**Kick-off: end cutting nippers for steel fixers**

Steel fixers tie reinforcing bars with soft wire. They grip the two ends, turn the tool about its length until the tie is tight, then squeeze to cut the tails. They want one hand tool for this that also pulls the odd nail from formwork. We plan 50,000 a year, at a works cost of no more than €6 each.

**Cutting**
- 1.6 mm annealed tie wire (400 MPa) with a squeeze of no more than 150 N.
- Now and then, 2.4 mm medium hard wire (1,500 MPa) with a full squeeze of 500 N.
- Cutting edge at least 18 mm wide; jaws opening to at least 20 mm.
- Wire stubs no more than 1.5 mm above the surface.
- Closed edges showing no gap over 0.05 mm.

**Nails**
- Grip and pull 3 mm nails with 7 mm heads that stand 1.5 mm off the board.

**Size and hand**
- Closed length no more than 250 mm; mass no more than 420 g.
- Closed, no more than 55 mm over the handles where they are held, with at least 12 mm between them so that gloved fingers are not pinched.
- A soft covering over at least 110 mm of each handle. It need not insulate against electricity.
- House colours are black with a yellow band at least 4 mm wide at the head end. The band must not wear off or peel.

**Strength and life**
- A 500 N squeeze, centred 30 mm from the handle ends, must leave no lasting bend, wherever along the edge the wire lies.
- Expect 500 ties a day for at least a year.
- The tool lives outdoors among wet cement and grit. Users will oil it weekly, but will not adjust it.

It mates with no other equipment. Processes and suppliers are open.

**Design reasoning**

**What the wire and the hand ask for**

1. **Cutting forces.** I take a wedge cut to need three quarters of the wire's breaking load, to be confirmed by test. Tie wire then needs 0.75 × 2.01 mm² × 400 MPa = 600 N at the edges. The medium hard wire needs 0.75 × 4.52 × 1,500 = 5,090 N. The first is easy for one tail, though both cut at once need 1,200 N. The second sets how far I push the leverage.

2. **Two crossed levers on one pivot.** A compound linkage would multiply the force further, but it adds levers and pivots. I leave it out with the €6 limit in mind, though I have costed neither.

3. **Edges 24.6 mm ahead of the pivot, tool 225 mm long.** The hand acts 170 mm behind the pivot, so 500 N gives 500 × 170 / 24.6 = 3,455 N at the edges.
   - Using the full 250 mm gives 500 × 195 / 24.6 = 3,960 N. That still misses 5,090 N, and adds about 40 g.
   - Reaching 5,090 N with the hand still 170 mm behind the pivot needs the edges at 16.7 mm. The same hollow behind them would then run into the pivot bore.
   - I keep the hollow for now and fall short on medium hard wire. To cut it, the tool must grow to 249 mm and the edges move back to 19.5 mm, which puts the hand 199 mm behind the pivot: 500 × 199 / 19.5 = 5,103 N, too little over to rely on until a test cut confirms the three quarters. The hollow must then be about 5 mm shorter from front to back, and the nail grip, jaw opening, rivet and mass worked out again.

**A jaw that works close to the surface**

4. **Edge and front.** Each edge is a 73° wedge, 20.8 mm long, with a 0.25 mm land set 0.65 to 0.9 mm behind a flat front. The lands butt and form the closing stop. At full squeeze they carry 3,455 / (0.25 × 20.8) = 664 MPa.

5. **Hollow and heel.** The hollow is 5.5 mm deep in each jaw, so 11 mm across when closed. It takes wire tails and a 7 mm nail head. Below the flat front an 8 mm radius heel rolls on the board as the fulcrum for pulling nails.

6. **Jaw across both plates.** The joint plates lie face to face, each 7 mm thick, but each jaw spans both so that the edges line up. A cheek on the joint side backs the half of the jaw that overhangs the other plate. Its foot blends into the joint face at 3.2 mm radius, and a bevel on the back of the opposite lever clears that blend. The cheek meets that back at 72.5° between the levers, which stops the opening. The edges are then 2 × 24.5 × sin 36.25° = 29 mm apart.

**Levers that do not bend**

7. **One forging for both levers.** Cutting the lever from plate would start at 21 mm thickness and mill most of it down to 11 mm or less. I drop forge it in 42CrMo4 and turn one over at assembly. One die shape then serves all 100,000 levers a year, which keeps the price down. The forging lies flat, with 10° draft, rounded corners and 1.2 mm of stock on the joint face.

8. **Hardened through to 50 HRC.** About 55 mm behind the pivot the shank is 10.6 mm wide and 8.2 mm thick. Allowing for draft, its second moment is about 650 mm⁴, so the stress is 500 × 115 × 5.3 / 650 = 470 MPa. Hardening only the jaws would leave this section annealed, yielding at about 420 MPa, and a full squeeze would bend the handles. At 50 HRC the steel yields at about 1,500 MPa, which also covers the 600 MPa or so that I estimate beside the pivot bore.

9. **Edges at 56 HRC.** Medium hard wire is about 465 HV and a 50 HRC edge only 513 HV, so the wire would mark it. A second, induction hardening brings the edges to about 615 HV.

**A joint that stays free after riveting**

10. **Shouldered rivet.** A plain rivet closed on both plates would clamp them. A bolt and nut can work loose, and users will not adjust it. So the rivet's 7.52 mm neck is pressed into a 7.5 mm bore in the lower lever, up to a shoulder. The upper lever turns on a 9.94 mm journal in a 10 mm bore. Play is 0.06 mm on the diameter and 0.06 mm along the axis.

11. **Rivet loads.** The joint carries 3,455 + 500 = 3,955 N. That is 3,955 / 44.4 mm² = 89 MPa shear in the neck, and 3,955 / (9.94 × 7.2) = 55 MPa bearing on the journal. Unhardened 23MnB4 yields at about 300 MPa even before heading strengthens it, or 170 MPa in shear, so it takes both and can still be upset at the tail. Bending is less sure: with the neck as a cantilever it reaches 3,955 × 3.6 / 41.7 = 341 MPa. I must work it out for the new leverage, and thicken the neck or choose a stronger steel if it yields. The upper lever runs without a bush, which saves a piece.

**Handles for a gloved hand, in two colours**

12. **Handle line.** The handles run 17 mm either side of the centre line at their tips, and lean over to the middle plane so that they close level. The steel under the grip swells from 10.2 × 8.5 mm to 11 × 11 mm, then tapers to a round end.

13. **Two-shot sleeve.** Paint would wear off, so the colour is in the plastic. A yellow TPE coat lies under a black one and shows as a 5.5 mm band. Moulding straight on to the levers would make the mould seal against forgings that vary and bow. I mould the sleeve separately, 0.3 mm a side under the handle, and stretch it on. The swell locks it.

**Making**

- Levers: forge, trim, anneal and straighten; mill joint face, hollow and front; drill and chamfer the bore; quench and temper; induction harden the edges at an outside heat treater; grind joint face, rivet seat, bore and bevel; blacken; grind the jaw ends and edges bright; oil.
- Rivet: cold head from wire with a thinner tail to lead it in; grind neck, shoulder, journal and underside of the head in one plunge; blacken.
- Sleeves: mould the yellow coat on a core bar held at both ends, then mould the black coat over it.
- Bought in: bar, wire and TPE. There are no catalogue parts.

**Assembly**

1. Clean the joint faces of abrasive and lay the lower lever joint face up.
2. Lay the upper lever across it, open, with the bores in line.
3. Press in the rivet until its shoulder seats.
4. Support the head and upset the tail by orbital forming.
5. Oil and work the joint, hone the closed edges to each other and make a test cut.
6. Degrease the handles and blow on the sleeves.

**Check against the brief**

| Target | Verdict |
|---|---|
| Tie wire, 150 N | Met by calculation for one tail: 600 × 24.6 / 170 = 87 N. Missed for both at once: 174 N, which the new leverage would cut to 1,200 × 19.5 / 199 = 118 N |
| 2.4 mm medium hard wire, 500 N | Missed: needs about 740 N; 500 N cuts about 2 mm |
| Edge 18 mm | Met: 20.8 mm |
| Opening 20 mm | Met: 29 mm |
| Stub 1.5 mm | Met: 0.9 mm at most |
| Edge gap 0.05 mm | To be tested after honing |
| Grip and twist ties | Not shown; to be tried on real ties, as the edges must hold both ends without cutting them early |
| Nails | Edges get under the rim of the head and the hollow holds it; pull to be tested |
| Length 250 mm | Met: 225 mm, nub included |
| Mass 420 g | Met: about 367 g (levers 169 each, rivet 11, sleeves 9 each) |
| 55 mm over handles | Met: 48 mm |
| 12 mm between handles | Met: over 15 mm at the front of the grips, more behind |
| Soft covering 110 mm | Met: 132 mm, of which about 127 mm black |
| Yellow band 4 mm | Width met: 5.5 mm, coloured through; wear and peeling to be tested |
| No lasting bend at 500 N | Missed: one lever's jaw root yields slightly for cuts near either end of the edge. Shank met; rivet met in shear and bearing, its bending to be worked out and tested, above all for cuts near the ends, which also tilt the joint |
| 500 ties a day for a year | To be tested |
| Outdoor use | To be tested; black oxide relies on the weekly oil, and the ground edges are bare |
| €6 | Not costed: forging, heat treatment, grinding, moulding and assembly must be priced before release; served by the shared forging, the single pivot without a bush and the moulded sleeves |

**Trade-offs, and a weak root to cure**

- I estimate about 1,060 MPa at the jaw root for a full-force cut in the middle of the edge, and about 2,000 MPa near the end on the cheek's side. The two levers' cheeks lie at opposite ends, so full-force cuts in the outer 6 mm at either end will yield one lever's root corner slightly. Until that is cured, hard cuts belong in the middle. Both levers need a deeper jaw root, sized so that a full squeeze on wire at the very end of the edge, 5,103 N with the new leverage, stays well below the 1,500 MPa yield. The depth is still to be worked out, and will cost some weight: the longer tool comes to about 367 + 40 = 407 g, so both roots together must add no more than 13 g to keep within 420 g, which is yet to be shown. These estimates need testing.
- Without the induction pass the tool suits tie wire and nails only.
- Opening the edges to 20 mm puts the grips about 170 mm apart, so it takes two hands.
- The sleeve's core bar is slender, and may bend during the second shot. Its deflection under the moulding pressure has to be calculated before the mould is ordered.

I have yet to draw the new leverage and the stronger root into the model that follows. Both alter the forging, so I will not release it for die-making without them.

design.py (build123d, millimetres) builds the pieces and their assembly, and ends with product, the parts list, where each made piece names the folder of its shop programs. Its other words: bodies: what moves as one, the first standing still; joins: how the copies of a body hold; joints: a tree, each at 0 in the pose drawn; holds_by: the pair that keeps a setting, or hand, or load; stops: copies that meet at the end of a range; order: each copy with the way it comes from, and how far; show: about six seconds of the product at work; stands: false if it is held, hung or bolted down; set: formed after fitting; in_place: wound, tied or threaded where it sits; yearly: how many are made in a year; spec: the ratings, loads, sizes and flows of such a product.

FILE: design.py
"""End cutting nippers for tie wire: two forged levers on a shoulder rivet, with a sleeve of two soft plastic coats on each handle."""
from functools import cache
from math import cos, radians, sin, tan

from build123d import *


LENGTH = 225
OPEN = 37.5
FULL_OPEN = 72.5  # each cheek meets the back of the other lever
HAND_FORCE = 500  # newtons; at 170 from the rivet it gives 3450 at the edges

# Materials
STEEL = "alloy steel 42CrMo4"
BODY_HRC, EDGE_HRC = 50, 56  # the lever is hardened through, and its edge a second time
RIVET_STEEL = "bolt steel 23MnB4"  # as headed: the shoulder bears the setting, and the tail can still be upset
COAT_PLASTIC = "TPE"

# Lever: the rivet is the Z axis, the joint face lies at z = 0, the closed edge at y = 0, and the handle runs along +X.
FRONT_X, EDGE_X, EDGE_LENGTH = -25.4, -24.5, 20.8
FRONT_FLAT, HEEL_R, HEEL_ANGLE = 5.5, 8, 70  # the front lies flat on the work; the heel rolls on it, and has no crown
EDGE_LAND = 0.25  # bears the full hand force when the edges butt
INNER_BEVEL, OUTER_BEVEL = 38, 35
HOLLOW_R, HOLLOW_DEPTH = 6.7, 5.5
PLATE = 7
CLAW_X = -17.2  # rear face of the claw
STEP, STEP_ANGLE = (-11.3, -8), 15  # the wall at which the cheek ends
JOINT_LENGTH = 38  # from that wall
ROOT_R = 3.175  # a stock ball mill blends that wall into the joint face
SEAT_D, SEAT_HEIGHT = 12.4, 0.2  # ground pad under the rivet head
COLLAR_X = 67.5
SHANK_Y, SHANK_WIDTH, SHANK_HEIGHT = 14.2, 10.2, 8.5  # at the collar
PANEL_ENDS, PANEL_WIDTH, PANEL_DEPTH = ((25.5, 11), (57, 14)), 5, 0.5
TURNING_BORE, FIXED_BORE, BORE_CHAMFER = 10, 7.5, 0.3

# Forging
DRAFT, SHALLOW_DRAFT, CORNER = 10, 30, 1.2
JOINT_STOCK, END_STOCK = 1.2, 0.4  # milled off the joint face, ground off the seat and the claw
FORGED_FRONT = FRONT_X - 3  # so that the front cleans up to both ends of the edge
SCALLOP_AT, SCALLOP_R, SCALLOP_TAPER = (4.5, 24), 15, 55  # a bevel for a full corner on the back: it clears the other jaw's root
PARTING = PLATE - SHANK_HEIGHT / 2  # level through the head
BACK_Y, BELLY_Y = SHANK_Y + SHANK_WIDTH / 2, SHANK_Y - SHANK_WIDTH / 2
CLAW_Z, BELLY_Z = EDGE_LENGTH / 2 + END_STOCK, PLATE - SHANK_HEIGHT
PLAN = [  # x, y, radius at the parting: along the back, round the blunt claw, over the hump
    (COLLAR_X + 5, BACK_Y, 0), (23, BACK_Y, 150), (-7.3, 7.8, 6), (-13.5, -7, 5.5), (-21.5, 3.2, 3.6), (FORGED_FRONT, 3.2, 3.8),
    (FORGED_FRONT, -13.8, 11.5), (-11.5, -14.6, 25), (11, -7.5, 5), (15.8, -0.3, 12), (42, BELLY_Y, 130), (COLLAR_X + 5, BELLY_Y, 0)]
SIDE = [  # x, z, radius: outer face, both ends of the claw, cheek, joint pad, inner face of the shank
    (COLLAR_X, PLATE, 0), (CLAW_X + 0.4, PLATE, 1), (CLAW_X - 0.4, CLAW_Z, 1.5), (FORGED_FRONT - 3, CLAW_Z, 0),
    (FORGED_FRONT - 3, -CLAW_Z, 0), (CLAW_X - 0.4, -CLAW_Z, 1.5), (CLAW_X + 0.4, -PLATE, 1), (STEP[0] + 0.6, -PLATE, 1.5),
    (STEP[0] + 1.4, -JOINT_STOCK, 2), (18, -JOINT_STOCK, 4), (21.5, 0.15, 5), (COLLAR_X - 6, BELLY_Z, 100), (COLLAR_X, BELLY_Z, 0)]

# Handle and its coats
TIP_X, TIP_Y = 191.5, 17  # centre of the round end, where the handle has reached the middle plane
HANDLE = [  # x, y, width, height, corner radius of the steel under the grip
    (COLLAR_X, SHANK_Y, SHANK_WIDTH, SHANK_HEIGHT, CORNER), (90, 15.1, 10.5, 9.6, 2.5), (115, 15.9, 11, 10.6, 3.4),
    (145, 16.5, 11, 11, 3.8), (169, 16.9, 10.6, 10.6, 3.9), (182.5, TIP_Y, 10, 10, 3.8), (TIP_X, TIP_Y, 8.6, 8.6, 3.4)]
HANDLE_WAY = Vector(TIP_X - COLLAR_X, TIP_Y - SHANK_Y, -PARTING).normalized().rotate(Axis.Z, OPEN / 2)
WALL, SWELL = 0.7, 0.3  # the step of each coat, and what the grip gains behind its mouth
STRETCH = 0.3  # a side: the inner coat is moulded this much under the handle
PILOT_D = 2.5  # hole in the tip of the inner coat, through which its core is steadied
COAT_DRAFT, LIP = 4, 0.3
COLLAR = 5.5  # of the inner coat, left bare
NUB = [(-5, 0, 0), (0, 0, 0), (0, 1.2, 1.2), (-1.6, 2, 3), (-5, 4.6, 0)]  # from the tip: x, distance from the axis, radius

# Rivet
HEAD_D, HEAD_HEIGHT, HEAD_ROUND = 12.4, 2.6, 0.8
PLAY, END_PLAY = 0.06, 0.06  # between ground faces
NECK_D, NECK_ROUND = FIXED_BORE + 0.02, 0.3  # pressed into the lower lever
TAIL_D, TAIL_HEIGHT, TAIL_ROUND = 11, 2, 1.5  # the upset head
SEAT_Z = PLATE + SEAT_HEIGHT
JOURNAL_D, JOURNAL_LENGTH = TURNING_BORE - PLAY, SEAT_Z + END_PLAY


def rounded(corners):
    """A face through corners (u, v, radius)."""
    face = Face(Wire.make_polygon([corner[:2] for corner in corners]))
    for u, v, radius in corners:
        if radius:
            face = face.fillet_2d(radius, [face.vertices().sort_by_distance((u, v))[0]])
    return face


def widest_z(x):
    """Height of the parting along the handle, which leans over to the middle plane."""
    return PARTING * (TIP_X - x) / (TIP_X - COLLAR_X)


@cache
def handle(wall=0, swell=0):
    """The steel handle with its round end, or the solid shape of a coat that far outside it (of its bore, if inside)."""
    sections = []
    for x, y, width, height, radius in HANDLE:
        out = wall + swell * (x > COLLAR_X)
        a, b, r = width / 2 + out, height / 2 + out, radius + out
        lean, ridge = (COAT_DRAFT, r) if wall > 0 else (DRAFT, 0)
        top = a - b * tan(radians(lean))
        section = rounded([(a, 0, ridge), (top, b, r), (-top, b, r), (-a, 0, ridge), (-top, -b, r), (top, -b, r)])
        sections.append(Plane.YZ * Pos(y, widest_z(x), x) * section)
    with BuildPart() as body:
        loft(sections)
        revolve(sections[-1].split(Plane.XZ.offset(-TIP_Y)), Axis((TIP_X, TIP_Y, 0), (0, 0, 1)), 180)
    return body.part


@cache
def forging():
    """Both levers come from this one forging."""
    plan, side = Pos(Z=PARTING) * rounded(PLAN), Plane.XZ * rounded(SIDE)
    with BuildPart() as forged:
        for way in (1, -1):
            with BuildPart() as half:
                extrude(plan, CLAW_Z + 0.5 - way * PARTING, dir=(0, 0, way))
                draft(half.faces().filter_by(Plane.XY, reverse=True), Plane((0, 0, PARTING), z_dir=(0, 0, way)), DRAFT)
        extrude(side, 2 * BACK_Y, both=True, mode=Mode.INTERSECT)
        rims = forged.edges(Select.NEW).filter_by(Axis.Y, reverse=True)
        fillet(rims.filter_by_position(Axis.X, FORGED_FRONT, COLLAR_X - 1), CORNER)
        with Locations(SCALLOP_AT):
            flare = PARTING * tan(radians(SCALLOP_TAPER))
            Cone(SCALLOP_R + flare, SCALLOP_R - flare, 2 * PARTING, mode=Mode.SUBTRACT)
        with BuildSketch(Plane.XY.offset(PLATE)):
            SlotArc(Edge.make_line(*PANEL_ENDS), PANEL_WIDTH)
        extrude(amount=-PANEL_DEPTH, taper=SHALLOW_DRAFT, mode=Mode.SUBTRACT)
        with BuildSketch(Plane.XY.offset(PLATE)):
            Circle(SEAT_D / 2)
        extrude(amount=SEAT_HEIGHT + END_STOCK, taper=SHALLOW_DRAFT)
        add(handle())
    return forged.part


def hollow_outline():
    """The inner bevel, from the edge, and the round hollow that follows it."""
    angle = radians(INNER_BEVEL)
    bevel = PolarLine((EDGE_X, 0), (HOLLOW_DEPTH - HOLLOW_R * (1 - sin(angle))) / cos(angle), INNER_BEVEL - 90)
    return bevel, JernArc(bevel @ 1, bevel % 1, HOLLOW_R, 180 - INNER_BEVEL)


def front_outline():
    """The outer bevel, from the land, the flat front, the heel and its run-out."""
    land = EDGE_X - EDGE_LAND
    bevel = Line((land, 0), (FRONT_X, (FRONT_X - land) / tan(radians(OUTER_BEVEL))))
    flat = Line(bevel @ 1, (FRONT_X, -FRONT_FLAT))
    heel = JernArc(flat @ 1, flat % 1, HEEL_R, HEEL_ANGLE)
    return bevel, flat, heel, PolarLine(heel @ 1, HEEL_R, HEEL_ANGLE - 90)


def make_lever(bore):
    (inner, hollow), (outer, flat, heel, run_out) = hollow_outline(), front_outline()
    joint = Location(STEP, STEP_ANGLE) * (Plane.XZ * rounded([
        (0, -CLAW_Z, 0), (0, 0, ROOT_R), (JOINT_LENGTH, 0, 0), (JOINT_LENGTH, -CLAW_Z, 0)]))
    with BuildPart() as lever:
        add(forging())
        extrude(joint, 1.5 * BACK_Y, both=True, mode=Mode.SUBTRACT)  # wall of the cheek, root and joint face
        with BuildSketch(Plane.XY.offset(SEAT_Z)):  # ground seat
            Circle(SEAT_D / 2)
        extrude(amount=2 * END_STOCK, mode=Mode.SUBTRACT)
        with BuildSketch():  # hollow, edge and front
            with BuildLine():
                add([inner, hollow, outer, flat, heel, run_out])
                Line(outer @ 0, inner @ 0)
                ahead = FORGED_FRONT - 1
                Polyline(hollow @ 1, ((hollow @ 1).X, BELLY_Y), (ahead, BELLY_Y), (ahead, (run_out @ 1).Y), run_out @ 1)
            make_face()
        extrude(amount=EDGE_LENGTH, both=True, mode=Mode.SUBTRACT)
        for end in (Plane.XY, -Plane.XY):  # ground ends of the claw
            split(bisect_by=end.offset(EDGE_LENGTH / 2), keep=Keep.BOTTOM)
        Hole(bore / 2)
        chamfer(lever.edges(Select.LAST).filter_by(GeomType.CIRCLE).filter_by(lambda e: abs(e.radius - bore / 2) < 0.01), BORE_CHAMFER)
    return lever.part


def make_upper_lever():
    return make_lever(TURNING_BORE)


def make_lower_lever():
    return make_lever(FIXED_BORE)


def make_rivet():
    """As set. Its shoulder stands on the joint face of the lower lever, so the upper lever stays free."""
    top, bottom = JOURNAL_LENGTH + HEAD_HEIGHT, -SEAT_Z - TAIL_HEIGHT
    section = rounded([
        (0, bottom, 0), (TAIL_D / 2, bottom, TAIL_ROUND), (TAIL_D / 2, -SEAT_Z, 0), (NECK_D / 2 + BORE_CHAMFER, -SEAT_Z, 0),
        (NECK_D / 2, BORE_CHAMFER - SEAT_Z, 0), (NECK_D / 2, 0, NECK_ROUND), (JOURNAL_D / 2, 0, 0),
        (JOURNAL_D / 2, JOURNAL_LENGTH, NECK_ROUND), (HEAD_D / 2, JOURNAL_LENGTH, 0), (HEAD_D / 2, top, HEAD_ROUND), (0, top, 0)])
    with BuildPart() as rivet:
        revolve(Plane.XZ * section)
    return rivet.part


@cache
def coat_outside():
    with BuildPart() as coat:
        add(handle(WALL))
        fillet(coat.faces().sort_by(Axis.X)[0].edges(), LIP)
    return coat.part


@cache
def grip_outside():
    tip = Pos(FRONT_X + LENGTH, TIP_Y)
    with BuildPart() as grip:
        add(handle(2 * WALL, SWELL))
        split(bisect_by=Plane.YZ.offset(COLLAR_X + COLLAR))
        fillet(grip.faces().sort_by(Axis.X)[0].edges(), LIP)
        revolve(tip * rounded(NUB), Axis.X.located(tip))
    return grip.part


def make_inner_coat():
    with BuildPart() as coat:
        add(coat_outside())
        add(handle(-STRETCH), mode=Mode.SUBTRACT)
        with BuildSketch(Plane.YZ.offset(TIP_X)):
            with Locations((TIP_Y, 0)):
                Circle(PILOT_D / 2)
        extrude(amount=SHANK_WIDTH, mode=Mode.SUBTRACT)
    return coat.part


def make_grip():
    with BuildPart() as grip:
        add(grip_outside())
        add(handle(WALL), mode=Mode.SUBTRACT)
    return grip.part


if __name__ == "__main__":
    pivot = Pos(Z=EDGE_LENGTH / 2)
    upper, lower = pivot * Rot(Z=OPEN / 2), pivot * Rot(X=180) * Rot(Z=OPEN / 2)
    coat, grip = make_inner_coat(), make_grip()
    assembly = Compound(children=[
        lower * make_lower_lever(),  # Lower lever-1
        upper * make_upper_lever(),  # Upper lever-1
        pivot * make_rivet(),  # Rivet-1
        *[side * coat for side in (lower, upper)],  # Inner coat
        *[side * grip for side in (lower, upper)],  # Grip
    ])

product = {
    "name": "End cutting nippers, 225 mm",
    "yearly": 50000,
    "pieces": {
        # one finish a lever: the ends of the claw and the edge are ground bright after blackening
        "Lower lever": {"folder": "lower_lever", "material": STEEL, "finish": "blackened steel"},
        "Upper lever": {"folder": "upper_lever", "material": STEEL, "finish": "blackened steel"},
        "Rivet": {"folder": "rivet", "material": RIVET_STEEL, "finish": "blackened steel", "set": True},
        "Inner coat": {"folder": "inner_coat", "material": COAT_PLASTIC, "finish": "#f9a51a plastic"},
        "Grip": {"folder": "grip", "material": COAT_PLASTIC, "finish": "#1e1b1d plastic"}},
    "bodies": {
        "lower": ["Lower lever-1", "Rivet-1", "Inner coat-1", "Grip-1"],
        "upper": ["Upper lever-1", "Inner coat-2", "Grip-2"]},
    "joins": [
        ["Rivet-1", "Lower lever-1", "press"], ["Rivet-1", "Lower lever-1", "stake"],
        # each pair of coats is moulded as one sleeve and stretched over its handle
        ["Inner coat-1", "Lower lever-1", "press"], ["Grip-1", "Inner coat-1", "overmould"],
        ["Inner coat-2", "Upper lever-1", "press"], ["Grip-2", "Inner coat-2", "overmould"]],
    "joints": [{"name": "open", "type": "hinge", "on": "lower", "moves": "upper", "at": [0, 0, EDGE_LENGTH / 2], "axis": [0, 0, 1],
                "range": [-OPEN, FULL_OPEN - OPEN], "holds_by": "hand"}],
    "stops": [{"joint": "open", "at": at, "between": ["Upper lever-1", "Lower lever-1"]} for at in (-OPEN, FULL_OPEN - OPEN)],
    "order": [
        {"put": ["Lower lever-1"]}, {"put": ["Upper lever-1"], "from": [0, 0, 1], "travel": 25},
        {"put": ["Rivet-1"], "from": [0, 0, 1], "travel": 25},  # its tail is then upset, the closed edges are honed to each other, and all is oiled
        # "poured": each grip is moulded in place over its inner coat
        {"group": "lower sleeve", "steps": [{"put": ["Inner coat-1"]}, {"put": ["Grip-1"], "in_place": "poured"}]},
        {"group": "upper sleeve", "steps": [{"put": ["Inner coat-2"]}, {"put": ["Grip-2"], "in_place": "poured"}]},
        # each sleeve is blown on over its degreased handle, whose swell then locks it
        {"put": ["@lower sleeve"], "from": list(HANDLE_WAY.rotate(Axis.X, 180)), "travel": 135},
        {"put": ["@upper sleeve"], "from": list(HANDLE_WAY), "travel": 135}],
    "show": [{"move": {"open": at}, "seconds": 1.5} for at in (-OPEN, 10, -OPEN, 0)],
    "stands": False,  # held in the hand
    "spec": {"grams": 367, "loads": [{"joint": "open", "newtons": HAND_FORCE}]}}
